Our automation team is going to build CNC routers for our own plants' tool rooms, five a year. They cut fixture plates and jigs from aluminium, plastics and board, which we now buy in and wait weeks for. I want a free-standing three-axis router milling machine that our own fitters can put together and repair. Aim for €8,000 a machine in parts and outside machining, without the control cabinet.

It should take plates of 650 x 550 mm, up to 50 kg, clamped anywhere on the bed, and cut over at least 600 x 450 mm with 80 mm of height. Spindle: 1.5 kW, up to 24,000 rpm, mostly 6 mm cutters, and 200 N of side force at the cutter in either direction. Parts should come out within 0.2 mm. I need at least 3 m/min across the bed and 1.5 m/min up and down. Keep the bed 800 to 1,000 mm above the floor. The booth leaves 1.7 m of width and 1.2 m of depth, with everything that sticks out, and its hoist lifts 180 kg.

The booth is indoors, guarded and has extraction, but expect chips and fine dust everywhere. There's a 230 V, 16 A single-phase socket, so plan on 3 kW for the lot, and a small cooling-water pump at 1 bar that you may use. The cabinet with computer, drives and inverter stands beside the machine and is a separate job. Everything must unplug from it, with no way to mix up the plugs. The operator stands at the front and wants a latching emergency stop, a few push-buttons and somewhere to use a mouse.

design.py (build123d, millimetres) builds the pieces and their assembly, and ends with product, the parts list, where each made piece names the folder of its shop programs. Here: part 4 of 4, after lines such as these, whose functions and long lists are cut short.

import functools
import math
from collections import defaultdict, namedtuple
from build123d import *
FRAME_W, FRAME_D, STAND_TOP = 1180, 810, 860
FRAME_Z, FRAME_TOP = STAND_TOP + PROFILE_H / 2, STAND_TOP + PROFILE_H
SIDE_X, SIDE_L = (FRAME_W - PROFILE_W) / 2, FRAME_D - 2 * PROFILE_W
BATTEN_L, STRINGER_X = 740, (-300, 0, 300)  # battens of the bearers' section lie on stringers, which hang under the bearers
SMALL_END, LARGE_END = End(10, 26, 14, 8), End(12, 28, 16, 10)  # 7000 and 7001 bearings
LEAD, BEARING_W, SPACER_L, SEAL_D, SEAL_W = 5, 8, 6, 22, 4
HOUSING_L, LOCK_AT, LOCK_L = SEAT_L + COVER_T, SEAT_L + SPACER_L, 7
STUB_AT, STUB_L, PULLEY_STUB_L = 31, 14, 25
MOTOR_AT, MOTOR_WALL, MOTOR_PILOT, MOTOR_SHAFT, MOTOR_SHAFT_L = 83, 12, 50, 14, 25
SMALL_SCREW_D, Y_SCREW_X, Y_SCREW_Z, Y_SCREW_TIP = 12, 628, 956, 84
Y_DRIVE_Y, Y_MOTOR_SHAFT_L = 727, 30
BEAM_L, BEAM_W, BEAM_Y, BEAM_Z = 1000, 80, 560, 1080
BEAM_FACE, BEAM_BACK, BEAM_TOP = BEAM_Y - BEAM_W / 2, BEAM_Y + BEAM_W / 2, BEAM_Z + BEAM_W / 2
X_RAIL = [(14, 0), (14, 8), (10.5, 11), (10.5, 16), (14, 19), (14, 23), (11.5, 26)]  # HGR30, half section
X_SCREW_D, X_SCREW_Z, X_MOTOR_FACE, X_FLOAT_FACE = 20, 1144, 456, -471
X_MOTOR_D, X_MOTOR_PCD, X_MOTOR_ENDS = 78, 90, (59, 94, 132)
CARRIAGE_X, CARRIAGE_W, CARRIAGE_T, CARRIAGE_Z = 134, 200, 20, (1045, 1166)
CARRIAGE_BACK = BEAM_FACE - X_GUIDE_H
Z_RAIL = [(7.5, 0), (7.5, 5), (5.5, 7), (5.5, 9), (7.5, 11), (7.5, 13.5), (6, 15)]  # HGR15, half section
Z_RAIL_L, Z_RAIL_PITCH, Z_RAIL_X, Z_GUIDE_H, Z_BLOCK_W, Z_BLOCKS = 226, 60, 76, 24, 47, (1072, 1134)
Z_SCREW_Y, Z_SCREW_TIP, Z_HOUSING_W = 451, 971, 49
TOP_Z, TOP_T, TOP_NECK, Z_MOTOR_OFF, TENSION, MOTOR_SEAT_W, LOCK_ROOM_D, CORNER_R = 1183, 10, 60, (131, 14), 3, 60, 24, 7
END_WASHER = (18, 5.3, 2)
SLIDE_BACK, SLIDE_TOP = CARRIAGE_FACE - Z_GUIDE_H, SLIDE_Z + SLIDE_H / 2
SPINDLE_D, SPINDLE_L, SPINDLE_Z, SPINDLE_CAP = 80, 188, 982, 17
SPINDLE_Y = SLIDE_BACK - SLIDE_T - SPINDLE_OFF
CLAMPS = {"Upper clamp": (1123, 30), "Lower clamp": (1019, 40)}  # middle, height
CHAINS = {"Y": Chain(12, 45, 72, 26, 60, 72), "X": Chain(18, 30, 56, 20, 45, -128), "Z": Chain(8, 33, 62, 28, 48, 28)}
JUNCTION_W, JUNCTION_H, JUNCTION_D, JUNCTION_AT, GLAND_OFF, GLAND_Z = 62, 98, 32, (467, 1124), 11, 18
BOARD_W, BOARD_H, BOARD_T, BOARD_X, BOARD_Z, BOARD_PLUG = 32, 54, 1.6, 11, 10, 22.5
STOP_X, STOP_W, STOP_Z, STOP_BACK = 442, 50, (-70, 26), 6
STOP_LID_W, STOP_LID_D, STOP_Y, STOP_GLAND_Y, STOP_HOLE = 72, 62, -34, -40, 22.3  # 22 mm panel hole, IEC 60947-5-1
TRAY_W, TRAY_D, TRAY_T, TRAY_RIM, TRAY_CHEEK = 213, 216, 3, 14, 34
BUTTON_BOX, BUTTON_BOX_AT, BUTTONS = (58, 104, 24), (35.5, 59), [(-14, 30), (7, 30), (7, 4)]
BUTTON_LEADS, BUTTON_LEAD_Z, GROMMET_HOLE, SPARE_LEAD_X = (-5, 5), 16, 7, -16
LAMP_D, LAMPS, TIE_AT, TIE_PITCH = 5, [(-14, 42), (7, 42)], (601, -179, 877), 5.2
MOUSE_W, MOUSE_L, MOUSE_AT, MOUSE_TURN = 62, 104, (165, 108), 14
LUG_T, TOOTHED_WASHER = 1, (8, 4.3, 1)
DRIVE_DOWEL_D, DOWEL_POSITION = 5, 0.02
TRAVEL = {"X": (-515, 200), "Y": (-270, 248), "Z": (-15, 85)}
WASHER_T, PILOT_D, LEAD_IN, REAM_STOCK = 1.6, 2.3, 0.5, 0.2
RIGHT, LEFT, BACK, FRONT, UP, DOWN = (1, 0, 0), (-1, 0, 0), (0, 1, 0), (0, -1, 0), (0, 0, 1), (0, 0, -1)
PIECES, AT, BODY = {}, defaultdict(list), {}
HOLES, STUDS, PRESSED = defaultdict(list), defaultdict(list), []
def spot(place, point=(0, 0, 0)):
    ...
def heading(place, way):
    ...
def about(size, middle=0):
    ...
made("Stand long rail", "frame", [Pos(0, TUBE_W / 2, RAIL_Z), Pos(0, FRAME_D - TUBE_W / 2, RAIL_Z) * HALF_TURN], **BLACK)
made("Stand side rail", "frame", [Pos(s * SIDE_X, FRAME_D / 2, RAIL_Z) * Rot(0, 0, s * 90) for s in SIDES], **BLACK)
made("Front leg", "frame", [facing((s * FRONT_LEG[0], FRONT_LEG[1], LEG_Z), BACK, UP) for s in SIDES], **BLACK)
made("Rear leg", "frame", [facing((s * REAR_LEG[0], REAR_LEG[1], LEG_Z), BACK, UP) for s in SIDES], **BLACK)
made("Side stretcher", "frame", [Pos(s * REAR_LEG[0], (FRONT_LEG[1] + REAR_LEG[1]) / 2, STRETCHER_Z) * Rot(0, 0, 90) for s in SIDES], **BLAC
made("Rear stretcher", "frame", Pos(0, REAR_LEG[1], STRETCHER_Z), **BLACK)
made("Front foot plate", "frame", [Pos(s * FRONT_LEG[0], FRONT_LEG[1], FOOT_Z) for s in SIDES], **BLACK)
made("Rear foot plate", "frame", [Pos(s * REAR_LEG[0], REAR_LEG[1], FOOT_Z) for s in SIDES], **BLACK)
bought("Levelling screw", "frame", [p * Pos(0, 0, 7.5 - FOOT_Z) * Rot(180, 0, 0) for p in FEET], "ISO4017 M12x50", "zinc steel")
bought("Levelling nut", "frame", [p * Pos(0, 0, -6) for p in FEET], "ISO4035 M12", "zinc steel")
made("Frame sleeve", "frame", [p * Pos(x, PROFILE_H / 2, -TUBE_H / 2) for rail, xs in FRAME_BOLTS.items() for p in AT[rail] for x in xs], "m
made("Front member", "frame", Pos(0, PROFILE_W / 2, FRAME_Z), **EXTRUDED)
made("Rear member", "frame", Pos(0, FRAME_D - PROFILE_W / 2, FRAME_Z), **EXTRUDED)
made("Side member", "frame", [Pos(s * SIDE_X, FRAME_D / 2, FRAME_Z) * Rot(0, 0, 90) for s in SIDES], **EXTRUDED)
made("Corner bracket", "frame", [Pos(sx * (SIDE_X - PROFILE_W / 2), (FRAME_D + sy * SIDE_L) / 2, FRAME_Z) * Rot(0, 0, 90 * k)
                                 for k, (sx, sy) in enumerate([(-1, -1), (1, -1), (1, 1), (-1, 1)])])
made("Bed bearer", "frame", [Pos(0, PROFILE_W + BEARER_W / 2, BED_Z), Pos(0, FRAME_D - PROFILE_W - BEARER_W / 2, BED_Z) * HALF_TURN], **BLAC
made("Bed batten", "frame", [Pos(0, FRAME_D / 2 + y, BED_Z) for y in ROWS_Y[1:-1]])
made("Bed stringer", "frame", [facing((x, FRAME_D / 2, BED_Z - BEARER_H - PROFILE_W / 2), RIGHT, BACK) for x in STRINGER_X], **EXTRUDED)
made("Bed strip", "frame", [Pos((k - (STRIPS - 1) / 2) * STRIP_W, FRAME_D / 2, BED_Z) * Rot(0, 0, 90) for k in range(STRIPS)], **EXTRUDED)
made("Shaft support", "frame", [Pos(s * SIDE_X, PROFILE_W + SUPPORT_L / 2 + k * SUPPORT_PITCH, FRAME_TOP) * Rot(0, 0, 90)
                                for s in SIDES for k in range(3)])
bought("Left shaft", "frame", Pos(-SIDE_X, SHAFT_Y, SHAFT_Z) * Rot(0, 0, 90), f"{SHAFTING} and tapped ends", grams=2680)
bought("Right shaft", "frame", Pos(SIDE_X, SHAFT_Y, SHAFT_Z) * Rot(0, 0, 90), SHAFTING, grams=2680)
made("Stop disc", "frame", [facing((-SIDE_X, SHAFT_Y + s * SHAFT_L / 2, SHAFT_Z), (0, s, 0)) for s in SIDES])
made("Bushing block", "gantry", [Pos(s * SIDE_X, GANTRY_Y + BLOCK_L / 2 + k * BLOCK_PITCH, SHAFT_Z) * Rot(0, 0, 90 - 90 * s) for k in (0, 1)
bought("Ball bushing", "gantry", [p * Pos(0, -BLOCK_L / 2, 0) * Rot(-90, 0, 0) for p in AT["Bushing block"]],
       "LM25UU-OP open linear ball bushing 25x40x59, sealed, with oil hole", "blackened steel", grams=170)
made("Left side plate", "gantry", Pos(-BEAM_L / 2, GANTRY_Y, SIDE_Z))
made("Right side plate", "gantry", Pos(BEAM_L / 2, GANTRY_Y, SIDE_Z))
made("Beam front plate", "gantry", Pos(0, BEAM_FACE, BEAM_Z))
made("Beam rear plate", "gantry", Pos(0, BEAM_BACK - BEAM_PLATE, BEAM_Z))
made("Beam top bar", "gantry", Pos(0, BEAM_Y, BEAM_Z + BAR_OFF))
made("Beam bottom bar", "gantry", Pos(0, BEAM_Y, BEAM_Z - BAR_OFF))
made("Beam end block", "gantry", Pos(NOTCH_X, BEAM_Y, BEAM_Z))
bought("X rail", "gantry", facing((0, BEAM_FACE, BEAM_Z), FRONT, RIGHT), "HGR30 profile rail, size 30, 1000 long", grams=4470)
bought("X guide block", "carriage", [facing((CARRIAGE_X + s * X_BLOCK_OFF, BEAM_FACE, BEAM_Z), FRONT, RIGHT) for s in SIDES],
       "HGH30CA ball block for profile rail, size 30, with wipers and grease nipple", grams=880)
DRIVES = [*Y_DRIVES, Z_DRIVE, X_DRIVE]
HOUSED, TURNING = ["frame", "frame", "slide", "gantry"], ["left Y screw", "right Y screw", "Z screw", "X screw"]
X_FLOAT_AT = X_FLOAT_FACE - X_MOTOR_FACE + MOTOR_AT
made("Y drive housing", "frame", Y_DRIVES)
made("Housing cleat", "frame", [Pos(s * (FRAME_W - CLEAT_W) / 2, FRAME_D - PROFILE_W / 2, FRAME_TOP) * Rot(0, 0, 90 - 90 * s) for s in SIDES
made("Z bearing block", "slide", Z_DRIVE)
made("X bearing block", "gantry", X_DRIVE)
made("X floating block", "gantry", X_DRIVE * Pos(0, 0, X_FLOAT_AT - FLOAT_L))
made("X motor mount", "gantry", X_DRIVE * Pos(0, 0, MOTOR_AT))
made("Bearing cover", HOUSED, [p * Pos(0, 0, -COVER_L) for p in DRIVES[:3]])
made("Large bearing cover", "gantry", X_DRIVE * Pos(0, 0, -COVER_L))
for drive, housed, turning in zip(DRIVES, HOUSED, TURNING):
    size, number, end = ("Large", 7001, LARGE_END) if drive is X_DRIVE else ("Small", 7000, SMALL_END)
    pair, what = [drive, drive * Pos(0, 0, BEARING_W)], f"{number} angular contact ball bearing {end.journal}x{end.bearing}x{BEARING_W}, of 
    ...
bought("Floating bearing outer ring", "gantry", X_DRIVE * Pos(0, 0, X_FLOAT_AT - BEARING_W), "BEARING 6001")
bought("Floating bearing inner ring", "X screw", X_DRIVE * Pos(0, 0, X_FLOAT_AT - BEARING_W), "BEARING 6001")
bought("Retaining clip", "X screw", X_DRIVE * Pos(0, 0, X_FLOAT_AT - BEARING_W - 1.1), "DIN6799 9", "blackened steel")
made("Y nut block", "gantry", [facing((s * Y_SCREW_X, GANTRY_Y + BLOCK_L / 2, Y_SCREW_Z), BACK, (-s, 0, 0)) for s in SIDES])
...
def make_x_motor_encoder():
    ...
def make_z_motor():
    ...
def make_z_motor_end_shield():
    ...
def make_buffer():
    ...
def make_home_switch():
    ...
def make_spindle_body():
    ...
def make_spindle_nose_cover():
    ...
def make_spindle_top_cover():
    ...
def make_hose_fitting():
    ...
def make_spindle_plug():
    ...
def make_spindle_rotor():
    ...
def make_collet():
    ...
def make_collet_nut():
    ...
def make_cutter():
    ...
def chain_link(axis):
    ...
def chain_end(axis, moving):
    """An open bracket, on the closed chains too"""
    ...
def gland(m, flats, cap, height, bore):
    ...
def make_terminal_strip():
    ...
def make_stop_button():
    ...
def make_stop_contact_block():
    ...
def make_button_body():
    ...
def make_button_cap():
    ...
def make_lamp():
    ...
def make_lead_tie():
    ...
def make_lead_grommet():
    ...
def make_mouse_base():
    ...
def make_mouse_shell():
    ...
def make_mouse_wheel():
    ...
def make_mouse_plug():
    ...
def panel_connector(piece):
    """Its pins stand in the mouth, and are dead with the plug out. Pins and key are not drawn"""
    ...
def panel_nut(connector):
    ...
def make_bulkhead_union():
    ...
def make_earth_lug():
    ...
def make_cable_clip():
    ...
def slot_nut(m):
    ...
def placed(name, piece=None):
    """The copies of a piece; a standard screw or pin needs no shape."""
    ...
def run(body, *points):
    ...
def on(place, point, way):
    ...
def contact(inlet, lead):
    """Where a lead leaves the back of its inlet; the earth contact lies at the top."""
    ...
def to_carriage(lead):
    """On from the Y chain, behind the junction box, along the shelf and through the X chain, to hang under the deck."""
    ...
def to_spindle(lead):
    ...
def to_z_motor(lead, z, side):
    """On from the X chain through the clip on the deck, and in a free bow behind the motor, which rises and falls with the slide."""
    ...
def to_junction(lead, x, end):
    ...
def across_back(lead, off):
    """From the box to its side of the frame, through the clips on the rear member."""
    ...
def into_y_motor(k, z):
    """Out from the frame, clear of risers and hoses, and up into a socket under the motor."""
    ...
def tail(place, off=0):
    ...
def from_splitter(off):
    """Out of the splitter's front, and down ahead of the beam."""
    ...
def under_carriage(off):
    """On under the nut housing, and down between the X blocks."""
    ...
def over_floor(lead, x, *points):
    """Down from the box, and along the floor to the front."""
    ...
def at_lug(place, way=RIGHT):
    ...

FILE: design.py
def cables():
    """Supply rails, all from the cabinet, which holds their fuses and the mains switch; they come in through the inlets in the connector box:
    72 V DC, 7 A lasting and 14 A peak a drive: four servo drives -> power connector -> left Y, right Y, X and Z motor cables.
    220 V 400 Hz, 7 A: inverter -> spindle connector -> spindle cable, four cores of 0.75 mm2, made for drag chains.
    24 V DC, 2 A: brake output -> power connector -> two cores of the Z motor cable. Four home, three limit and three button inputs -> signal connector;
    a limit shuts off all four drives at once. Stop relay, which drops the contactor of drives and inverter -> stop connector.
    5 V DC, 0.5 A: encoder inputs -> encoder connector -> four encoder cables; that of X ends on the line driver board. The mouse has its own USB plug.
    Earth: spindle and power connectors -> studs in the box -> straps to stand, bed and frame; a core in each motor cable; a strap from slide to carriage.
    Water, 1 bar: pump -> two hoses.
    Each lead is drawn as one strand, without its cores and without its ties at the combs of the chains"""
    black, pale, blue, green = "black rubber", "#dcd8c8 plastic", "#2f8fdc plastic", "#7ab82c plastic"
    power_x, signal_x = about(2 * GLAND_OFF, JUNCTION_AT[0])
    gland_y, top, crown = BEAM_BACK + GLAND_Z, JUNCTION_AT[1] + JUNCTION_H / 2, X_SCREW_Z + X_MOTOR_D / 2
    cap, edge, studs = SPINDLE_Z + SPINDLE_L, FRAME_W / 2, AT["Earth lug"]
    homes, limits, splitter = AT["Home switch"] + AT["Z home switch"], AT["Limit switch"], AT["Sensor splitter"][0]
    ways = [
        ("left motor", black, across_back("left motor", (0, -3.2)) + into_y_motor(0, 70)),
        ("left encoder", black, across_back("left encoder", (0, 3.4)) + into_y_motor(0, 105)),
        ("right motor", black, across_back("right motor", (-3, 0)) + into_y_motor(1, 70)),
        ("right encoder", black, across_back("right encoder", (3, 2.5)) + into_y_motor(1, 105)),
        ("left home", black, across_back("left home", (-4.6, 1.6)) + run("frame", ((-560, FRAME_D + 35, 930), UP), tail(homes[0]))),
        ("right home", black, across_back("right home", (3, -3)) + run("frame", ((420, FRAME_D + 24, 858), RIGHT), ((530, FRAME_D + 16, 858), RIGHT),
                                                                      ((568, FRAME_D + 26, 940), UP), tail(homes[1]))),
        ("front limit", black, across_back("front limit", (4.6, 1.6)) +  # lies in the outer slot of the left side member
         run("frame", ((8 - edge, FRAME_D + 7, 855), LEFT), ((-edge - 5, FRAME_D - 6, 855), FRONT), ((-edge - 4, 700, 872), (0, -1, 0.5)), ((-edge - 3, 670, FRAME_Z), FRONT),
             ((7 - edge, 630, FRAME_Z), FRONT), ((7 - edge, 240, FRAME_Z), FRONT), ((-edge - 3, 200, FRAME_Z), FRONT), ((-edge - 3, 160, 864), FRONT),
             ((-edge - 10, 96, 856), FRONT), ((-edge - 13, 85, 868), UP), tail(limits[0]))),
        ("X motor", black, to_junction("X motor", power_x, (power_x - 3, gland_y - 2, JUNCTION_AT[1] - 11))),
        ("X encoder", black, to_junction("X encoder", signal_x, (signal_x, gland_y, JUNCTION_AT[1] - BOARD_PLUG))),
        ("X motor", black, run("gantry", ((power_x - 3, gland_y - 2, JUNCTION_AT[1] + 11), UP), ((power_x, gland_y, top - 8), UP), ((power_x, gland_y, top + 20), UP),
                               ((power_x + 27, gland_y - 19, top + 43), (1, -0.7, 0)), ((X_MOTOR_FACE + BRUSH_AT, BEAM_Y, crown + 3), DOWN))),
        ("X encoder", black, run("gantry", ((signal_x, gland_y, JUNCTION_AT[1] + BOARD_PLUG), UP), ((signal_x, gland_y, top + 19), UP),
                                 ((signal_x + 32, gland_y - 14, top + 41), (1, -0.5, 0)), ((X_MOTOR_FACE + X_MOTOR_ENDS[2] - 12, BEAM_Y, crown + 2), DOWN))),
        (2, green, run("gantry", at_lug(AT["Motor earth lug"][0]), ((X_MOTOR_FACE + BRUSH_AT - 14, BEAM_Y, crown + 13), RIGHT), ((X_MOTOR_FACE + BRUSH_AT - 4, BEAM_Y, crown + 3), DOWN))),
        ("carriage homes", black, to_carriage("carriage homes") + run("carriage", ((CARRIAGE_X - 3, 611, 1154), RIGHT), ((CARRIAGE_X + 34, 605, 1170), (1, -0.7, 0.4)), tail(splitter, -4))),
        (3, black, run("carriage", (tail(AT["X home switch"][0])[0], LEFT), ((CARRIAGE_X - 20, 603, 1151), UP), ((CARRIAGE_X - 8, 603, 1163), (1, 0, 0.2)), tail(splitter, 4))),
        (3, black, under_carriage(5) + run("carriage", ((CARRIAGE_X - 22, CARRIAGE_BACK + 11, tail(homes[2])[0][2]), LEFT), tail(homes[2]))),
        (3, black, under_carriage(0) + run("carriage", ((CARRIAGE_X - 20, CARRIAGE_BACK + 15, tail(limits[1])[0][2]), LEFT), tail(limits[1]))),
        (3, black, from_splitter(-5) + run("carriage", ((CARRIAGE_X + 78, CARRIAGE_BACK + 16, 1115), (1, -0.6, 0)), tail(AT["Z limit switch"][0]))),
        ("Z encoder", pale, to_z_motor("Z encoder", 108, -3)),
        ("Z motor", black, to_z_motor("Z motor", 94, 3)),
        ("spindle", pale, to_spindle("spindle") + run("slide", ((CARRIAGE_X - 26, SPINDLE_Y + 24, SLIDE_TOP + 30), (1, -1, 0.3)), (spot(AT["Spindle plug"][0], (0, 0, 48)), DOWN))),
        ("water in", blue, to_spindle("water in") + run("slide", ((CARRIAGE_X - 30, SPINDLE_Y - 2, cap + 54), (1, -1, -0.2)), (spot(AT["Hose fitting"][1], (0, 0, 20)), DOWN))),
        ("water out", blue, to_spindle("water out") + run("slide", (spot(AT["Hose fitting"][0], (0, 0, 20)), DOWN))),
        *((3.5, green, run("frame", contact(inlet, "earth"), at_lug(stud, LEFT))) for inlet, stud in zip(("Spindle connector", "Power connector"), studs)),
        (3.5, green, run("frame", at_lug(studs[2]), at_lug(AT["Stand earth lug"][0], LEFT))),
        (3.5, green, run("frame", at_lug(studs[3]), ((35, 770, 795), FRONT), ((45, 720, 828), UP), at_lug(AT["Bed earth lug"][0], LEFT))),
        (3.5, green, run("frame", at_lug(studs[4]), at_lug(AT["Frame earth lug"][0], LEFT))),
        (3.5, green, run("carriage", at_lug(AT["Deck earth lug"][0]), on(AT["Deck earth lug"][0], (62, 26, 12), BACK)) + run("slide", at_lug(AT["Slide earth lug"][0], LEFT))),
        ("stop", pale, over_floor("stop", 480, ((STOP_X + 28, STOP_Y - 12, 560), UP), on(AT["Stop gland"][0], (0, 0, 25), DOWN), ((STOP_X, STOP_GLAND_Y, FRAME_Z - 24), UP))),
        *((lead, pale, over_floor(lead, tied, ((tied, -25, 600), UP), *(((tied, TIE_AT[1], z), UP) for z in about(6, TIE_AT[2])), on(PENDANT, (x, -BUTTON_BOX[1] / 2 - 4, BUTTON_LEAD_Z), BACK),
                                  on(PENDANT, (x, 6 - BUTTON_BOX[1] / 2, BUTTON_LEAD_Z), BACK), on(push, (0, -5, -12), BACK)))
          for lead, tied, x, push in zip(("buttons 1", "buttons 2"), about(TIE_PITCH, TIE_AT[0]), BUTTON_LEADS, PUSHES[::2])),
        *((1.5, colour, run("frame", on(PUSHES[2], (x, 4.5, -12), BACK), on(PUSHES[1], (x, -4.5, -12), BACK))) for x, colour in zip(about(4), (black, blue))),
        *((1.2, colour, run("frame", on(lamp, (x, 0, -4), DOWN), on(push, (x, 4.8, -13.5), FRONT)))
          for lamp, push in zip(AT["Green lamp"] + AT["Red lamp"], PUSHES) for x, colour in zip(about(2.5), (black, blue))),
        (3, black, run("frame", on(AT["Mouse plug"][0], (0, 0, 4), FRONT), ((635, 260, 5), FRONT), ((690, 110, 560), (0.2, 0, 1)),
                       on(TRAY, (148, TRAY_D + 18, 4), UP), on(TRAY, (148, TRAY_D, TRAY_RIM + 4), FRONT), on(MOUSE, (0, MOUSE_L / 2 - 1, 11), FRONT))),
    ]
    return [{"d": lead_d(size) if isinstance(size, str) else size, "finish": finish, "through": way} for size, finish, way in ways]


# ---------------------------------------------------------------- Order of assembly


def copies(name, *numbers):
    return [f"{name}-{k}" for k in numbers or range(1, len(AT[name]) + 1)]


def place_of(copy):
    name, _, number = copy.rpartition("-")
    return AT[name][int(number) - 1]


def put(names, way=UP, travel=40):
    """One step; a piece's name stands for all its copies."""
    names = [names] if isinstance(names, str) else names
    return [{"put": [c for n in names for c in (copies(n) if n in PIECES else [n])], "from": way, "travel": travel}]


def drive_in(name, *numbers, travel=None):
    """Steps for screws, nuts and fittings, each along its own axis."""
    size = PIECES[name]["bought"]
    travel = travel or (float(size.split("x")[1]) + 2 if size[:3] in ("ISO", "TAP") and "x" in size else 12)
    alike = defaultdict(list)
    for copy in copies(name, *numbers):
        alike[heading(place_of(copy), UP)].append(copy)
    return [step for way, names in alike.items() for step in put(names, way, travel)]


def aside(name, steps, way=UP, travel=60):
    return [{"group": name, "steps": steps}, *put(f"@{name}", way, travel)]


def end_bolts(*numbers):
    return [*drive_in("Chain end bolt", *numbers), *drive_in("Chain end bolt nut", *numbers)]


def slot_nuts(axis, stringers=False):
    """The slot nuts that lie along an axis, in the frame or in the bed's stringers."""
    nuts = [c for m in (8, 6, 4) for c in copies(f"Slot nut M{m}") if abs(heading(place_of(c), RIGHT)[axis]) > 0.9]
    return [c for c in nuts if (axis == 1 and round(place_of(c).position.X) in STRINGER_X) == stringers]


def fixed_support(housing, cover, size, k, drive):
    """Seals, bearing pair and cover into the housing of the k-th screw end of that size, the drive-th of all."""
    way = heading(DRIVES[drive - 1], DOWN)
    return [*put(housing), *put(f"{size} seal-{2 * k}", way),
            *(step for n in (2 * k, 2 * k - 1) for step in put([f"{size} bearing outer ring-{n}", f"{size} bearing inner ring-{n}"], way)),
            *aside(f"cover {drive}", [*put(cover), *drive_in(f"{size} seal", 2 * k - 1)], way), *drive_in("Cover screw, thread lock", *range(4 * drive - 3, 4 * drive + 1))]


def gantry_foot(k):
    return [*put(f"Bushing block-{k}"), *put(f"Ball bushing-{k}", heading(AT["Ball bushing"][k - 1], DOWN), 65), *drive_in("Bushing set screw, thread lock", k), *drive_in("Oil plug", k)]


def y_side(k):
    side, out, inward = ("left", LEFT, RIGHT) if k == 1 else ("right", RIGHT, LEFT)
    flag = [*put("Limit flag", BACK), *drive_in("Flag screw, thread lock")] if k == 1 else []
    return [
        *aside(f"{side} housing", [*fixed_support(f"Y drive housing-{k}", f"Bearing cover-{k}", "Small", k, k), *drive_in("Y stop pin", k)], out),
        *drive_in("Housing bolt", 2 * k - 1, 2 * k), *put(f"Housing cleat-{k}", BACK, 90), *drive_in("Cleat bolt", 2 * k - 1, 2 * k), *drive_in("Cleat screw", 2 * k - 1, 2 * k),
        *put(f"Switch pad-{k}", inward), *put(f"Home switch-{k}", inward), *drive_in("Home switch screw", 2 * k - 1, 2 * k),
        *aside(f"{side} screw", [*put([f"Y ball screw-{k}", f"Y ball nut-{k}"]), *put(f"Y nut block-{k}", FRONT, 450), *drive_in("Y nut set screw, thread lock", k),
                                 *drive_in("Grease nipple", k), *flag, *put(f"Small spacer-{2 * k - 1}", BACK, 60)], FRONT),
        *put(f"Nut block shim-{k}"), *drive_in("Y nut block screw", *range(4 * k - 3, 4 * k + 1)), *put(f"Small spacer-{2 * k}", BACK, 80), *put(f"Small lock nut-{k}", BACK, 80),
        *put([f"Y screw hub-{k}", f"Coupling spider-{k}", f"Motor hub-{k}"], BACK, 60), *put([f"Y motor-{k}", f"Y motor rotor-{k}"], BACK),
        *drive_in("Y motor screw", *range(4 * k - 3, 4 * k + 1)), *drive_in("Hub clamp screw", k, k + 3)]


def order():
    stand = [*put("Stand side rail"), *put("Stand long rail"), *put(["Front leg", "Rear leg"], DOWN), *put("Side stretcher", DOWN, 150),
             *put("Rear stretcher", DOWN, 150), *put(["Front foot plate", "Rear foot plate"], DOWN)]
    frame = [*put("Side member"), *put(slot_nuts(1), FRONT, SIDE_L + 20), *put("Front member", FRONT), *put("Rear member", BACK), *put(slot_nuts(0), RIGHT, FRAME_W + 20),
             *put("Corner bracket"), *drive_in("Corner screw"), *put("Bed bearer"), *drive_in("Bearer screw")]
    frame_bolts = [step for k, sleeve in enumerate(copies("Frame sleeve"), 1) for step in aside(f"frame bolt {k}", [*put(sleeve), *drive_in("Frame bolt, thread lock", k)], DOWN)]
    stringers = [*put("Bed stringer"), *put(slot_nuts(1, stringers=True), FRONT, SIDE_L + 20), *put("Bed batten"), *drive_in("Stringer screw", *range(7, 16))]
    beam = [*put("Beam front plate"), *put(["Beam bottom bar", "Beam top bar"], BACK), *put("Beam end block", BACK, 70), *drive_in("Beam front screw"),
            *put("Beam rear plate", BACK), *drive_in("Beam rear screw"), *drive_in("Drive dowel"), *drive_in("Beam dowel"),
            *put("X rail", FRONT), *drive_in("X rail screw"), *put("X guide block", RIGHT, 500),
            *put("Left side plate", LEFT), *put("Right side plate", RIGHT), *drive_in("Beam end screw")]
    x_screw = [*put(["X ball screw", "X ball nut"]), *put("X nut housing", RIGHT, 320), *drive_in("X nut screw"), *drive_in("Buffer", 2),
               *drive_in("Left stop pin"), *drive_in("Right stop pin"), *put("Large spacer-1", RIGHT, 60),
               *aside("X support", fixed_support("X bearing block", "Large bearing cover", "Large", 1, 4), RIGHT), *put("Large spacer-2", RIGHT), *put("Large lock nut", RIGHT),
               *put(["Floating bearing outer ring", "Floating bearing inner ring"], LEFT), *put("Retaining clip", FRONT, 30), *put("X floating block", LEFT),
               *put("X home switch", BACK), *drive_in("Switch screw", 7, 8)]
    z_screw = [*put(["Z ball screw", "Z ball nut"]), *put("Z nut block", DOWN, 130), *drive_in("Z nut set screw, thread lock"), *drive_in("Gallery plug, thread lock"),
               *drive_in("Grease nipple", 3), *put("Z end washer", DOWN), *drive_in("Z end screw, thread lock"), *put("Small spacer-5", UP, 70),
               *aside("Z support", fixed_support("Z bearing block", "Bearing cover-3", "Small", 3, 3), UP, 70), *put("Small spacer-6", UP, 50), *put("Small lock nut-3"),
               *drive_in("Pulley key", 1)]
    z_motor = [*put("Top plate"), *put(["Z motor", "Z motor end shield", "Z motor rotor"], DOWN), *drive_in("Z motor screw"), *drive_in("Pulley key", 2),
               *put("Slide earth lug"), *drive_in("Earth screw, thread lock")]
    belt = [*put("Pulley"), {"put": ["Belt-1"], "in_place": "opened"}]  # the closed loop is only spread over the loose pulleys
    slide = [*put("Spindle plate"), *put("Z rail", BACK), *drive_in("Z rail screw")]
    saddle = [*put("Spindle saddle"), *put(list(CLAMPS), FRONT), *drive_in("Clamp screw, thread lock")]
    spindle = [*put(["Spindle body", "Spindle nose cover", "Spindle top cover", "Hose fitting", "Spindle plug", "Spindle rotor"]),
               *put("Collet", DOWN), *put("Collet nut", DOWN), *put("Cutter", DOWN)]
    deck = [*put("Chain deck"), *put("Sensor splitter", DOWN), *drive_in("Splitter screw"), *put("X chain moving end"), *put("Z chain fixed end"), *end_bolts(3, 4, 5, 6),
            *put("Deck earth lug"), *drive_in("Earth stud", 6), *drive_in("Earth stud nut", 6)]
    lug = [*put("Chain lug"), *put("Z chain moving end"), *end_bolts(7, 8)]
    shelf = [*put("Chain shelf"), *put("X chain fixed end"), *end_bolts(9, 10)]
    outrigger = [*put("Chain outrigger"), *put("Y chain moving end", DOWN), *end_bolts(11, 12)]
    junction = [*put("Junction box", BACK), *drive_in("Junction screw"), *drive_in("Junction gland"), *drive_in("Junction gland nut", travel=8),
                *put(["Encoder board", "Terminal strip"], BACK), *drive_in("Board screw"), *drive_in("Terminal screw"), *put("Junction lid", BACK), *drive_in("Junction lid screw")]
    stop = [*put("Stop box", FRONT, 50), *drive_in("Stop box screw"), *drive_in("Stop gland"), *drive_in("Stop gland nut", travel=100),
            *aside("stop lid", [*put("Stop lid"), *put("Stop button"), *put("Stop contact block", DOWN)]), *drive_in("Stop lid screw")]
    normal = heading(TRAY, UP)
    pendant = [*put("Button box"), *(step for body in copies("Blue button") + copies("Red button") for step in put([body, body.replace("-", " cap-")], normal)),
               *drive_in("Button nut", travel=25), *drive_in("Lead grommet"), *put(["Green lamp", "Red lamp"], heading(TRAY, DOWN))]
    tray = [*put("Tray bracket"), *drive_in("Bracket screw, thread lock"), *put("Mouse tray", RIGHT), *drive_in("Tray bolt"), *drive_in("Tray bolt nut"), *put("Mouse mat", normal),
            *aside("button box", pendant, normal), *drive_in("Button box screw"), *put(["Mouse base", "Mouse shell", "Mouse wheel"], normal), *put(["Mouse plug", "Lead tie"])]
    panel = [*put("Connector plate"), *(step for k in range(1, 6) for name in ("Earth lug", "Earth stud", "Earth stud nut") for step in drive_in(name, k)),
             *(step for name in PANEL_THREADS for part in (name, f"{name} nut") for step in drive_in(part))]
    water = [*put("Water bracket"), *drive_in("Bulkhead union", travel=25), *drive_in("Connector nut", travel=25)]
    return [
        *aside("stand", stand), *put("Levelling nut", DOWN, 10), *drive_in("Levelling screw"),
        *aside("frame", frame), *frame_bolts,
        *aside("stringers", stringers, DOWN, 120), *drive_in("Stringer screw", *range(1, 7)), *put("Bed strip"), *drive_in("Strip screw", travel=30),
        *aside("left guide", [*put("Left shaft"), *put(copies("Shaft support", 1, 2, 3), DOWN), *drive_in("Shaft screw", *range(1, 7), travel=40)]),
        *aside("right guide", [*put("Right shaft"), *put(copies("Shaft support", 4, 5, 6), DOWN), *drive_in("Shaft screw", *range(7, 13), travel=40)]),
        *drive_in("Support screw"),
        *(step for k in (4, 3, 2, 1) for step in aside(f"bushing {k}", gantry_foot(k), FRONT, 460)),
        *aside("beam", beam, UP, 100), *drive_in("Block screw", travel=35), *drive_in("Lower block screw", travel=35),
        *y_side(1), *y_side(2), *put("Stop disc-1", FRONT), *put("Stop disc-2", BACK), *drive_in("Disc screw"),
        *put("Limit plate", LEFT), *drive_in("Limit plate screw"), *put("Limit switch-1", LEFT), *drive_in("Switch screw", 1, 2),
        *put("X motor mount"), *drive_in("Mount screw"), *aside("X screw", x_screw), *drive_in("Bearing block screw", travel=60),
        *put(["X screw hub", "Coupling spider-3", "Motor hub-3"], RIGHT, 60),
        *put(["X motor", "X motor brush ring", "X motor brush cap", "X motor vent cover", "X motor encoder", "X motor rotor"], RIGHT), *drive_in("X motor screw"),
        *drive_in("Hub clamp screw", 3, 6), *put("Motor earth lug"), *drive_in("Motor earth screw"),
        *put("Carriage plate", FRONT), *drive_in("Carriage screw", travel=35), *drive_in("Nut housing screw", travel=35), *drive_in("Buffer", 1),
        *put("Z guide block", FRONT), *drive_in("Z block screw", travel=30), *put("Switch pad-3", FRONT), *put("Z home switch", FRONT), *drive_in("Home switch screw", 5, 6),
        *put("Limit switch-2", DOWN), *put("Z limit switch"), *drive_in("Switch screw", 3, 4, 5, 6),
        *aside("Z screw", z_screw, FRONT), *drive_in("Z nut block screw"), *aside("slide", slide, UP, 270), *drive_in("Z bearing screw, thread lock", travel=30),
        *put("Z stop lug", BACK), *drive_in("Z stop screw, thread lock", travel=30),
        *aside("Z motor", z_motor, UP, 160), *drive_in("Top plate screw, thread lock", travel=25), *aside("belt", belt), *drive_in("Pulley set screw, thread lock"),
        *aside("saddle", saddle, FRONT), *drive_in("Saddle screw washer"), *drive_in("Saddle screw"),
        *aside("spindle", spindle, UP, 300), *drive_in("Pinch screw", travel=75),
        *put("Tray arm"), *put("Slot nut M3", FRONT, 250), *put("Chain tray"), *drive_in("Arm screw"), *drive_in("Chain tray screw"),
        *put("Y chain fixed end"), *end_bolts(1, 2),
        *put("Chain post", BACK), *drive_in("Post screw"), *aside("outrigger", outrigger, BACK), *drive_in("Outrigger screw, thread lock"),
        *aside("shelf", shelf, BACK), *drive_in("Shelf screw, thread lock"), *aside("deck", deck), *drive_in("Deck screw, thread lock"), *aside("lug", lug), *drive_in("Lug screw, thread lock"),
        *({"put": [link], "in_place": "opened"} for axis in CHAINS for link in copies(f"{axis} chain link")),  # each link's cheeks spring over the last one's pins
        *junction, *stop, *tray, *aside("connector plate", panel, BACK), *drive_in("Connector plate screw, thread lock"),
        *(step for name in ("Toothed washer", *BONDS, "Bond screw") for step in drive_in(name, travel=100)), *put("Connector cover", BACK, 100), *drive_in("Connector cover screw"),
        *aside("water bracket", water, BACK), *drive_in("Water bracket screw, thread lock"),
        *put(["Cable clip", "Riser clip"], BACK), *put("Carriage clip"), *drive_in("Clip screw"),
    ]


# ---------------------------------------------------------------- Joins, joints and show


def joins():
    welds = [(f"Stand long rail-{a}", f"Stand side rail-{b}") for a in (1, 2) for b in (1, 2)]  # MIG, fillet and butt
    for k in (1, 2):
        welds += [(f"Front leg-{k}", other) for other in ("Stand long rail-1", f"Side stretcher-{k}", f"Front foot plate-{k}")]
        welds += [(f"Rear leg-{k}", other) for other in ("Stand long rail-2", f"Side stretcher-{k}", "Rear stretcher-1", f"Rear foot plate-{k}")]
    seats = ["Bearing cover-1", "Y drive housing-1", "Bearing cover-2", "Y drive housing-2", "Bearing cover-3", "Z bearing block-1", "Large bearing cover-1", "X bearing block-1"]
    pressed = [*zip(copies("Small seal") + copies("Large seal"), seats), *PRESSED]
    shafts = [c for name in ("Y ball screw", "X ball screw", "Y motor rotor", "X motor rotor") for c in copies(name)]
    hubs = [c for name in ("Y screw hub", "X screw hub", "Motor hub") for c in copies(name)]
    clamped = [("Spindle body-1", "Upper clamp-1"), ("Spindle body-1", "Lower clamp-1"), *zip(shafts, hubs),
               ("Cutter-1", "Collet-1")]  # the nut shuts the collet by pushing it into its taper; no screw crosses a slit
    return [*([*pair, "weld"] for pair in welds), *([*pair, "press"] for pair in pressed), *([*pair, "clamp"] for pair in clamped),
            ["Retaining clip-1", "X ball screw-1", "snap"], ["Mouse mat-1", "Mouse tray-1", "glue"], ["Green lamp-1", "Button box-1", "glue"], ["Red lamp-1", "Button box-1", "glue"],
            ["Mouse base-1", "Mouse mat-1", "rests"]]


def joints():
    axes = [{"name": axis, "type": "slide", "on": CHAIN_ENDS[axis][0], "moves": CHAIN_ENDS[axis][1], "at": spot(AT[guide][0]), "axis": way, "range": TRAVEL[axis]}
            for axis, guide, way in (("Y", "Bushing block", BACK), ("X", "X guide block", RIGHT), ("Z", "Z guide block", UP))]
    shafts = [{"name": body, "type": "hinge", "on": base, "moves": body, "at": spot(place), "axis": heading(place, UP)}
              for body, base, place in [*zip(TURNING, HOUSED, DRIVES), ("Z motor", "slide", AT["Pulley"][1]), ("spindle", "slide", SPINDLE_PLACE)]]
    # The lugs that stop a link from bending backward or past its radius are given as a range, and not drawn
    pins = [{"name": body, "type": "hinge", "on": base, "moves": body, "at": spot(place), "axis": heading(place, FRONT), "range": [-0.3 - bend, 45 - bend], "limp": True}
            for axis in CHAINS for body, base, place, bend in zip(LINKS[axis], [CHAIN_ENDS[axis][0], *LINKS[axis]], AT[f"{axis} chain link"], chain_bends(axis))]
    return axes + shafts + pins


def show():
    (left, right), (near, far), (low, high) = TRAVEL.values()
    path = [(0, 0, 0), (0, 0, high), (right, far, high), (right, far, low), (right, near, low), (left, near, low), (left, 0, low), (left / 2, 0, high), (0, 0, 0)]
    steps = []
    for start, end in zip(path, path[1:]):
        count = math.ceil(math.dist(start, end) / 15)
        for k in range(1, count + 1):
            move = {axis: round(a + (b - a) * k / count, 1) for axis, a, b in zip(TRAVEL, start, end)}
            for axis in CHAINS:
                bends = list(zip(LINKS[axis], chain_bends(axis, move[axis]), chain_bends(axis)))
                move |= {pin: round(now - drawn, 3) for pin, now, drawn in bends[1:-1]}
            steps.append({"move": move | {"spindle": -50 * (len(steps) + 1)}, "seconds": 0.05, "steady": True})
    return steps


def pieces():
    listed = {}
    for name, entry in PIECES.items():
        taps = [{"male": False, "d": h.d, "pitch": h.pitch, "from": h.at, "to": tuple(Vector(h.at) + Vector(h.way) * h.depth)} for h in HOLES[name] if h.kind == "tap"]
        threads = STUDS[name] + taps if "bought" in entry else []
        listed[name] = entry | ({"threads": threads} if threads else {})
    return listed


def bodies():
    listed = defaultdict(list)
    for copy, body in BODY.items():
        listed[body].append(copy)
    return listed


def tolerances():
    """The X drive's dowel holes are blind on both sides, so each piece has them reamed to position in one set-up."""
    bands = {}
    for name in ("Beam end block", "X bearing block", "X motor mount"):
        bores = [bore for bore in HOLES[name] if bore.kind == "ream" and bore.d == DRIVE_DOWEL_D]
        axes = [tuple(Vector(bore.at) + Vector(bore.way) * bore.depth / 2) for bore in bores]
        seat = tuple((Vector(bores[0].at) + Vector(bores[1].at)) / 2)
        bands[name] = {"general": "ISO 2768-mK", "datums": [seat, *axes[:2]], "features": [{"at": at, "size": "H7", "position": DOWEL_POSITION} for at in axes]}
    return bands


if __name__ == "__main__":
    assembly = Compound(children=[
        *placed("Stand long rail", make_stand_long_rail()),  # Stand long rail
        *placed("Stand side rail", make_stand_side_rail()),  # Stand side rail
        *placed("Front leg", make_front_leg()),  # Front leg
        *placed("Rear leg", make_rear_leg()),  # Rear leg
        *placed("Side stretcher", make_side_stretcher()),  # Side stretcher
        *placed("Rear stretcher", make_rear_stretcher()),  # Rear stretcher
        *placed("Front foot plate", make_front_foot_plate()),  # Front foot plate
        *placed("Rear foot plate", make_rear_foot_plate()),  # Rear foot plate
        *placed("Levelling screw"),  # Levelling screw
        *placed("Levelling nut", hex_nut(12, 18, 6)),  # Levelling nut
        *placed("Front member", make_front_member()),  # Front member
        *placed("Rear member", make_rear_member()),  # Rear member
        *placed("Side member", make_side_member()),  # Side member
        *placed("Corner bracket", make_corner_bracket()),  # Corner bracket
        *placed("Bed bearer", make_bed_bearer()),  # Bed bearer
        *placed("Bed batten", make_bed_batten()),  # Bed batten
        *placed("Bed stringer", make_bed_stringer()),  # Bed stringer
        *placed("Bed strip", make_bed_strip()),  # Bed strip
        *placed("Shaft support", make_shaft_support()),  # Shaft support
        *placed("Left shaft", shaft("Left shaft")),  # Left shaft
        *placed("Right shaft", shaft("Right shaft")),  # Right shaft
        *placed("Stop disc", make_stop_disc()),  # Stop disc
        *placed("Bushing block", make_bushing_block()),  # Bushing block
        *placed("Ball bushing", make_ball_bushing()),  # Ball bushing
        *placed("Left side plate", make_left_side_plate()),  # Left side plate
        *placed("Right side plate", make_right_side_plate()),  # Right side plate
        *placed("Beam front plate", make_beam_front_plate()),  # Beam front plate
        *placed("Beam rear plate", make_beam_rear_plate()),  # Beam rear plate
        *placed("Beam top bar", make_beam_top_bar()),  # Beam top bar
        *placed("Beam bottom bar", make_beam_bottom_bar()),  # Beam bottom bar
        *placed("Beam end block", make_beam_end_block()),  # Beam end block
        *placed("X rail", profile_rail("X rail", X_RAIL, BEAM_L)),  # X rail
        *placed("X guide block", make_x_guide_block()),  # X guide block
        *placed("Y drive housing", make_y_drive_housing()),  # Y drive housing
        *placed("Z bearing block", make_z_bearing_block()),  # Z bearing block
        *placed("X bearing block", make_x_bearing_block()),  # X bearing block
        *placed("X floating block", make_x_floating_block()),  # X floating block
        *placed("X motor mount", make_x_motor_mount()),  # X motor mount
        *placed("Bearing cover", make_bearing_cover()),  # Bearing cover
        *placed("Large bearing cover", make_large_bearing_cover()),  # Large bearing cover
        *placed("Small bearing outer ring", outer_ring(SMALL_END)),  # Small bearing outer ring
        *placed("Small bearing inner ring", inner_ring(SMALL_END)),  # Small bearing inner ring
        *placed("Small spacer", make_small_spacer()),  # Small spacer
        *placed("Small seal", shaft_seal(SMALL_END)),  # Small seal
        *placed("Small lock nut", hex_nut(SMALL_END.journal, 16, LOCK_L)),  # Small lock nut
        *placed("Large bearing outer ring", outer_ring(LARGE_END)),  # Large bearing outer ring
        *placed("Large bearing inner ring", inner_ring(LARGE_END)),  # Large bearing inner ring
        *placed("Large spacer", make_large_spacer()),  # Large spacer
        *placed("Large seal", shaft_seal(LARGE_END)),  # Large seal
        *placed("Large lock nut", hex_nut(LARGE_END.journal, 19, LOCK_L)),  # Large lock nut
        *placed("Floating bearing outer ring", outer_ring(LARGE_END)),  # Floating bearing outer ring
        *placed("Floating bearing inner ring", inner_ring(LARGE_END)),  # Floating bearing inner ring
        *placed("Retaining clip", make_retaining_clip()),  # Retaining clip
        *placed("Y nut block", make_y_nut_block()),  # Y nut block
        *placed("Nut block shim", make_nut_block_shim()),  # Nut block shim
        *placed("Z nut block", make_z_nut_block()),  # Z nut block
        *placed("X nut housing", make_x_nut_housing()),  # X nut housing

        *placed("Y ball screw", ball_screw("Y ball screw", SMALL_SCREW_D, Y_DRIVE_Y - Y_SCREW_TIP, SMALL_END)),  # Y ball screw
        *placed("Y ball nut", make_round_ball_nut()),  # Y ball nut
        *placed("X ball screw", ball_screw("X ball screw", X_SCREW_D, -X_FLOAT_AT, LARGE_END, floating=True)),  # X ball screw
        *placed("X ball nut", make_x_ball_nut()),  # X ball nut
        *placed("Z ball screw", ball_screw("Z ball screw", SMALL_SCREW_D, TOP_Z - HOUSING_L - Z_SCREW_TIP, SMALL_END, PULLEY_STUB_L)),  # Z ball screw
        *placed("Z ball nut", make_round_ball_nut()),  # Z ball nut
        *placed("Grease nipple", make_grease_nipple()),  # Grease nipple
        *placed("Gallery plug, thread lock"),  # Gallery plug, thread lock
        *placed("Oil plug"),  # Oil plug
        *placed("Y screw hub", coupling_hub("Y screw hub", SMALL_END.stub)),  # Y screw hub
        *placed("X screw hub", coupling_hub("X screw hub", LARGE_END.stub)),  # X screw hub
        *placed("Coupling spider", make_coupling_spider()),  # Coupling spider
        *placed("Motor hub", coupling_hub("Motor hub", MOTOR_SHAFT)),  # Motor hub
        *placed("Y motor", make_y_motor()),  # Y motor
        *placed("Y motor rotor", rotor("Y", MOTOR_SHAFT, Y_MOTOR_SHAFT_L, 90)),  # Y motor rotor
        *placed("X motor", make_x_motor()),  # X motor
        *placed("X motor brush ring", make_x_motor_brush_ring()),  # X motor brush ring
        *placed("X motor brush cap", make_x_motor_brush_cap()),  # X motor brush cap
        *placed("X motor vent cover", make_x_motor_vent_cover()),  # X motor vent cover
        *placed("X motor encoder", make_x_motor_encoder()),  # X motor encoder
        *placed("X motor rotor", rotor("X", MOTOR_SHAFT, MOTOR_SHAFT_L, X_MOTOR_ENDS[1] - 1)),  # X motor rotor
        *placed("Z motor", make_z_motor()),  # Z motor
        *placed("Z motor end shield", make_z_motor_end_shield()),  # Z motor end shield
        *placed("Z motor rotor", rotor("Z", SMALL_END.stub, TOP_T + PULLEY_STUB_L, 80)),  # Z motor rotor
        *placed("Pulley", make_pulley()),  # Pulley
        *placed("Pulley key", make_pulley_key()),  # Pulley key
        *placed("Belt", make_belt()),  # Belt
        *placed("Carriage plate", make_carriage_plate()),  # Carriage plate
        *placed("Top plate", make_top_plate()),  # Top plate
        *placed("Z guide block", make_z_guide_block()),  # Z guide block
        *placed("Z rail", profile_rail("Z rail", Z_RAIL, Z_RAIL_L)),  # Z rail
        *placed("Buffer", make_buffer()),  # Buffer
        *placed("Spindle plate", make_spindle_plate()),  # Spindle plate
        *placed("Z stop lug", make_z_stop_lug()),  # Z stop lug
        *placed("Spindle saddle", make_spindle_saddle()),  # Spindle saddle
        *placed("Upper clamp", make_upper_clamp()),  # Upper clamp
        *placed("Lower clamp", make_lower_clamp()),  # Lower clamp
        *placed("Spindle body", make_spindle_body()),  # Spindle body
        *placed("Spindle nose cover", make_spindle_nose_cover()),  # Spindle nose cover
        *placed("Spindle top cover", make_spindle_top_cover()),  # Spindle top cover
        *placed("Hose fitting", make_hose_fitting()),  # Hose fitting
        *placed("Spindle plug", make_spindle_plug()),  # Spindle plug
        *placed("Spindle rotor", make_spindle_rotor()),  # Spindle rotor
        *placed("Collet", make_collet()),  # Collet
        *placed("Collet nut", make_collet_nut()),  # Collet nut
        *placed("Cutter", make_cutter()),  # Cutter
        *placed("Y chain link", chain_link("Y")),  # Y chain link
        *placed("Y chain fixed end", chain_end("Y", moving=False)),  # Y chain fixed end
        *placed("Y chain moving end", chain_end("Y", moving=True)),  # Y chain moving end
        *placed("X chain link", chain_link("X")),  # X chain link
        *placed("X chain fixed end", chain_end("X", moving=False)),  # X chain fixed end
        *placed("X chain moving end", chain_end("X", moving=True)),  # X chain moving end
        *placed("Z chain link", chain_link("Z")),  # Z chain link
        *placed("Z chain fixed end", chain_end("Z", moving=False)),  # Z chain fixed end
        *placed("Z chain moving end", chain_end("Z", moving=True)),  # Z chain moving end
        *placed("Tray arm", make_tray_arm()),  # Tray arm
        *placed("Chain tray", make_chain_tray()),  # Chain tray
        *placed("Chain post", make_chain_post()),  # Chain post
        *placed("Chain outrigger", make_chain_outrigger()),  # Chain outrigger
        *placed("Chain shelf", make_chain_shelf()),  # Chain shelf
        *placed("Chain deck", make_chain_deck()),  # Chain deck
        *placed("Chain lug", make_chain_lug()),  # Chain lug
        *placed("Home switch", make_home_switch()),  # Home switch
        *placed("X home switch", make_home_switch()),  # X home switch
        *placed("Z home switch", make_home_switch()),  # Z home switch
        *placed("Limit switch", make_home_switch()),  # Limit switch
        *placed("Z limit switch", make_home_switch()),  # Z limit switch
        *placed("Sensor splitter", make_home_switch()),  # Sensor splitter
        *placed("Switch pad", make_switch_pad()),  # Switch pad
        *placed("Limit plate", make_limit_plate()),  # Limit plate
        *placed("Limit flag", make_limit_flag()),  # Limit flag
        *placed("Junction box", make_junction_box()),  # Junction box
        *placed("Junction lid", make_junction_lid()),  # Junction lid
        *placed("Encoder board", make_encoder_board()),  # Encoder board
        *placed("Terminal strip", make_terminal_strip()),  # Terminal strip
        *placed("Junction gland", gland(12, 15, 16.8, 22, 6.5)),  # Junction gland
        *placed("Junction gland nut", hex_nut(12, 16, 4)),  # Junction gland nut
        *placed("Stop box", make_stop_box()),  # Stop box
        *placed("Stop lid", make_stop_lid()),  # Stop lid
        *placed("Stop button", make_stop_button()),  # Stop button
        *placed("Stop contact block", make_stop_contact_block()),  # Stop contact block
        *placed("Stop gland", gland(16, 19, 21.3, 25, 8)),  # Stop gland
        *placed("Stop gland nut", hex_nut(16, 21, 4)),  # Stop gland nut
        *placed("Tray bracket", make_tray_bracket()),  # Tray bracket
        *placed("Mouse tray", make_mouse_tray()),  # Mouse tray
        *placed("Mouse mat", make_mouse_mat()),  # Mouse mat
        *placed("Button box", make_button_box()),  # Button box
        *placed("Blue button", make_button_body()),  # Blue button
        *placed("Blue button cap", make_button_cap()),  # Blue button cap
        *placed("Red button", make_button_body()),  # Red button
        *placed("Red button cap", make_button_cap()),  # Red button cap
        *placed("Button nut", hex_nut(12, 14, 2.5)),  # Button nut
        *placed("Lead grommet", make_lead_grommet()),  # Lead grommet
        *placed("Green lamp", make_lamp()),  # Green lamp
        *placed("Red lamp", make_lamp()),  # Red lamp
        *placed("Lead tie", make_lead_tie()),  # Lead tie
        *placed("Mouse base", make_mouse_base()),  # Mouse base
        *placed("Mouse shell", make_mouse_shell()),  # Mouse shell
        *placed("Mouse wheel", make_mouse_wheel()),  # Mouse wheel
        *placed("Mouse plug", make_mouse_plug()),  # Mouse plug
        *placed("Connector plate", make_connector_plate()),  # Connector plate
        *placed("Connector cover", make_connector_cover()),  # Connector cover
        *placed("Water bracket", make_water_bracket()),  # Water bracket
        *placed("Spindle connector", panel_connector("Spindle connector")),  # Spindle connector
        *placed("Spindle connector nut", panel_nut("Spindle connector")),  # Spindle connector nut
        *placed("Power connector", panel_connector("Power connector")),  # Power connector
        *placed("Power connector nut", panel_nut("Power connector")),  # Power connector nut
        *placed("Encoder connector", panel_connector("Encoder connector")),  # Encoder connector
        *placed("Encoder connector nut", panel_nut("Encoder connector")),  # Encoder connector nut
        *placed("Signal connector", panel_connector("Signal connector")),  # Signal connector
        *placed("Signal connector nut", panel_nut("Signal connector")),  # Signal connector nut
        *placed("Stop connector", panel_connector("Stop connector")),  # Stop connector
        *placed("Stop connector nut", panel_nut("Stop connector")),  # Stop connector nut
        *placed("Lead gland", gland(12, 15, 16.8, 22, 6.5)),  # Lead gland
        *placed("Lead gland nut", hex_nut(12, 16, 4)),  # Lead gland nut
        *placed("Large lead gland", gland(16, 19, 21.3, 25, 8)),  # Large lead gland
        *placed("Large lead gland nut", hex_nut(16, 21, 4)),  # Large lead gland nut
        *placed("Earth lug", make_earth_lug()),  # Earth lug
        *placed("Deck earth lug", make_earth_lug()),  # Deck earth lug
        *placed("Slide earth lug", make_earth_lug()),  # Slide earth lug
        *placed("Stand earth lug", make_earth_lug()),  # Stand earth lug
        *placed("Bed earth lug", make_earth_lug()),  # Bed earth lug
        *placed("Frame earth lug", make_earth_lug()),  # Frame earth lug
        *placed("Motor earth lug", make_earth_lug()),  # Motor earth lug
        *placed("Toothed washer", ring(*TOOTHED_WASHER)),  # Toothed washer
        *placed("Bond screw"),  # Bond screw
        *placed("Motor earth screw"),  # Motor earth screw
        *placed("Earth screw, thread lock"),  # Earth screw, thread lock
        *placed("Earth stud"),  # Earth stud
        *placed("Earth stud nut", hex_nut(4, 7, 5)),  # Earth stud nut
        *placed("Cable clip", make_cable_clip()),  # Cable clip
        *placed("Riser clip", make_cable_clip()),  # Riser clip
        *placed("Carriage clip", make_cable_clip()),  # Carriage clip
        *placed("Clip screw"),  # Clip screw
        *placed("Bulkhead union", make_bulkhead_union()),  # Bulkhead union
        *placed("Connector nut", hex_nut(16, 19, 4)),  # Connector nut
        *placed("Frame bolt, thread lock"),  # Frame bolt, thread lock
        *placed("Frame sleeve", make_frame_sleeve()),  # Frame sleeve
        *placed("Slot nut M8", slot_nut(8)),  # Slot nut M8
        *placed("Corner screw"),  # Corner screw
        *placed("Bearer screw"),  # Bearer screw
        *placed("Stringer screw"),  # Stringer screw
        *placed("Strip screw"),  # Strip screw
        *placed("Support screw"),  # Support screw
        *placed("Slot nut M6", slot_nut(6)),  # Slot nut M6
        *placed("Shaft screw"),  # Shaft screw
        *placed("Disc screw"),  # Disc screw
        *placed("Bushing set screw, thread lock"),  # Bushing set screw, thread lock
        *placed("Block screw"),  # Block screw
        *placed("Lower block screw"),  # Lower block screw
        *placed("Beam end screw"),  # Beam end screw
        *placed("Beam dowel"),  # Beam dowel
        *placed("Drive dowel"),  # Drive dowel
        *placed("Y stop pin"),  # Y stop pin
        *placed("Left stop pin"),  # Left stop pin
        *placed("Right stop pin"),  # Right stop pin
        *placed("Z stop screw, thread lock"),  # Z stop screw, thread lock
        *placed("Beam front screw"),  # Beam front screw
        *placed("Beam rear screw"),  # Beam rear screw
        *placed("X rail screw"),  # X rail screw
        *placed("Cover screw, thread lock"),  # Cover screw, thread lock
        *placed("Housing bolt"),  # Housing bolt
        *placed("Housing cleat", make_housing_cleat()),  # Housing cleat
        *placed("Cleat screw"),  # Cleat screw
        *placed("Cleat bolt"),  # Cleat bolt
        *placed("Y motor screw"),  # Y motor screw
        *placed("X motor screw"),  # X motor screw
        *placed("Bearing block screw"),  # Bearing block screw
        *placed("Mount screw"),  # Mount screw
        *placed("Y nut set screw, thread lock"),  # Y nut set screw, thread lock
        *placed("Z nut set screw, thread lock"),  # Z nut set screw, thread lock
        *placed("Y nut block screw"),  # Y nut block screw
        *placed("X nut screw"),  # X nut screw
        *placed("Hub clamp screw"),  # Hub clamp screw
        *placed("Pulley set screw, thread lock"),  # Pulley set screw, thread lock
        *placed("Carriage screw"),  # Carriage screw
        *placed("Nut housing screw"),  # Nut housing screw
        *placed("Z block screw"),  # Z block screw
        *placed("Top plate screw, thread lock"),  # Top plate screw, thread lock
        *placed("Z bearing screw, thread lock"),  # Z bearing screw, thread lock
        *placed("Z motor screw"),  # Z motor screw
        *placed("Z rail screw"),  # Z rail screw
        *placed("Z nut block screw"),  # Z nut block screw
        *placed("Saddle screw"),  # Saddle screw
        *placed("Saddle screw washer", ring(12, 6.4, WASHER_T)),  # Saddle screw washer
        *placed("Z end washer", ring(*END_WASHER)),  # Z end washer
        *placed("Z end screw, thread lock"),  # Z end screw, thread lock
        *placed("Clamp screw, thread lock"),  # Clamp screw, thread lock
        *placed("Pinch screw"),  # Pinch screw
        *placed("Arm screw"),  # Arm screw
        *placed("Chain tray screw"),  # Chain tray screw
        *placed("Slot nut M3", slot_nut(3)),  # Slot nut M3
        *placed("Post screw"),  # Post screw
        *placed("Outrigger screw, thread lock"),  # Outrigger screw, thread lock
        *placed("Shelf screw, thread lock"),  # Shelf screw, thread lock
        *placed("Deck screw, thread lock"),  # Deck screw, thread lock
        *placed("Lug screw, thread lock"),  # Lug screw, thread lock
        *placed("Chain end bolt"),  # Chain end bolt
        *placed("Chain end bolt nut", hex_nut(4, 7, 5)),  # Chain end bolt nut
        *placed("Switch screw"),  # Switch screw
        *placed("Splitter screw"),  # Splitter screw
        *placed("Home switch screw"),  # Home switch screw
        *placed("Limit plate screw"),  # Limit plate screw
        *placed("Flag screw, thread lock"),  # Flag screw, thread lock
        *placed("Junction screw"),  # Junction screw
        *placed("Junction lid screw"),  # Junction lid screw
        *placed("Board screw"),  # Board screw
        *placed("Terminal screw"),  # Terminal screw
        *placed("Stop box screw"),  # Stop box screw
        *placed("Slot nut M4", slot_nut(4)),  # Slot nut M4
        *placed("Stop lid screw"),  # Stop lid screw
        *placed("Bracket screw, thread lock"),  # Bracket screw, thread lock
        *placed("Tray bolt"),  # Tray bolt
        *placed("Tray bolt nut", hex_nut(5, 8, 6.2)),  # Tray bolt nut
        *placed("Button box screw"),  # Button box screw
        *placed("Connector plate screw, thread lock"),  # Connector plate screw, thread lock
        *placed("Connector cover screw"),  # Connector cover screw
        *placed("Water bracket screw, thread lock"),  # Water bracket screw, thread lock
    ])

    product = {
        "name": "W800 moving-gantry CNC router",
        "yearly": 5,
        "pieces": pieces(),
        "bodies": bodies(),
        "joins": joins(),
        "joints": joints(),
        "loops": [{"between": [LINKS[axis][-1], CHAIN_ENDS[axis][1]], "at": spot(AT[f"{axis} chain moving end"][0]), "axis": heading(CHAIN_PLACE[axis], FRONT)} for axis in CHAINS],
        "couples": [
            {"follows": "left Y screw", "drive": "Y", "ratio": -360 / LEAD, "between": ["Y ball screw-1", "Y ball nut-1"], "unit": True},
            {"follows": "right Y screw", "drive": "Y", "ratio": -360 / LEAD, "between": ["Y ball screw-2", "Y ball nut-2"], "unit": True},
            {"follows": "X screw", "drive": "X", "ratio": -360 / LEAD, "between": ["X ball screw-1", "X ball nut-1"], "unit": True},
            {"follows": "Z screw", "drive": "Z", "ratio": 360 / LEAD, "between": ["Z ball screw-1", "Z ball nut-1"], "unit": True},
            {"follows": "Z motor", "drive": "Z screw", "between": ["Pulley-2", "Pulley-1"], "belt": "Belt-1"},
        ],
        # Thrust = 2 pi x torque x 0.9 / lead; Y has a motor on each side.
        "drives": [
            {"joint": "Y", "by": ["Y motor-1", "Y motor rotor-1"], "rated": 1450, "peak": 2900, "speed": 58},
            {"joint": "Y", "by": ["Y motor-2", "Y motor rotor-2"], "rated": 1450, "peak": 2900, "speed": 58},
            {"joint": "X", "by": ["X motor-1", "X motor rotor-1"], "rated": 1450, "peak": 2900, "speed": 100},
            {"joint": "Z", "by": ["Z motor-1", "Z motor rotor-1"], "rated": 650, "peak": 1300, "speed": 33, "brake": True},
            {"joint": "spindle", "by": ["Spindle body-1", "Spindle rotor-1"], "rated": 0.6, "peak": 0.9, "speed": 144000},
        ],
        # The spindle carries only its cutter; the work, up to 50 kg, lies on the bed.
        "tools": [{"on": "Cutter-1", "at": spot(AT["Cutter"][0]), "payload_kg": 0.5}],
        "carries": [{"on": copies("Bed strip"), "newtons": 500}],
        # Rails: 72 V 14 A peak to each of four servos; 220 V 400 Hz 7 A to the spindle; 24 V 2 A to the Z brake, four home and three limit switches, three buttons,
        # two lamps and the stop relay, which cuts drives and inverter; 5 V 0.5 A to four encoders. Each has its cable from the connector box; the cabinet stands apart.
        "cables": cables(),
        "tolerances": tolerances(),
        "order": order(),
        "show": show(),
        "spec": {"grams": 135000, "watts": 3000, "loads": [{"on": "Collet nut-1", "newtons": 200, "way": BACK}, {"on": "Collet nut-1", "newtons": 200, "way": RIGHT}]},
    }
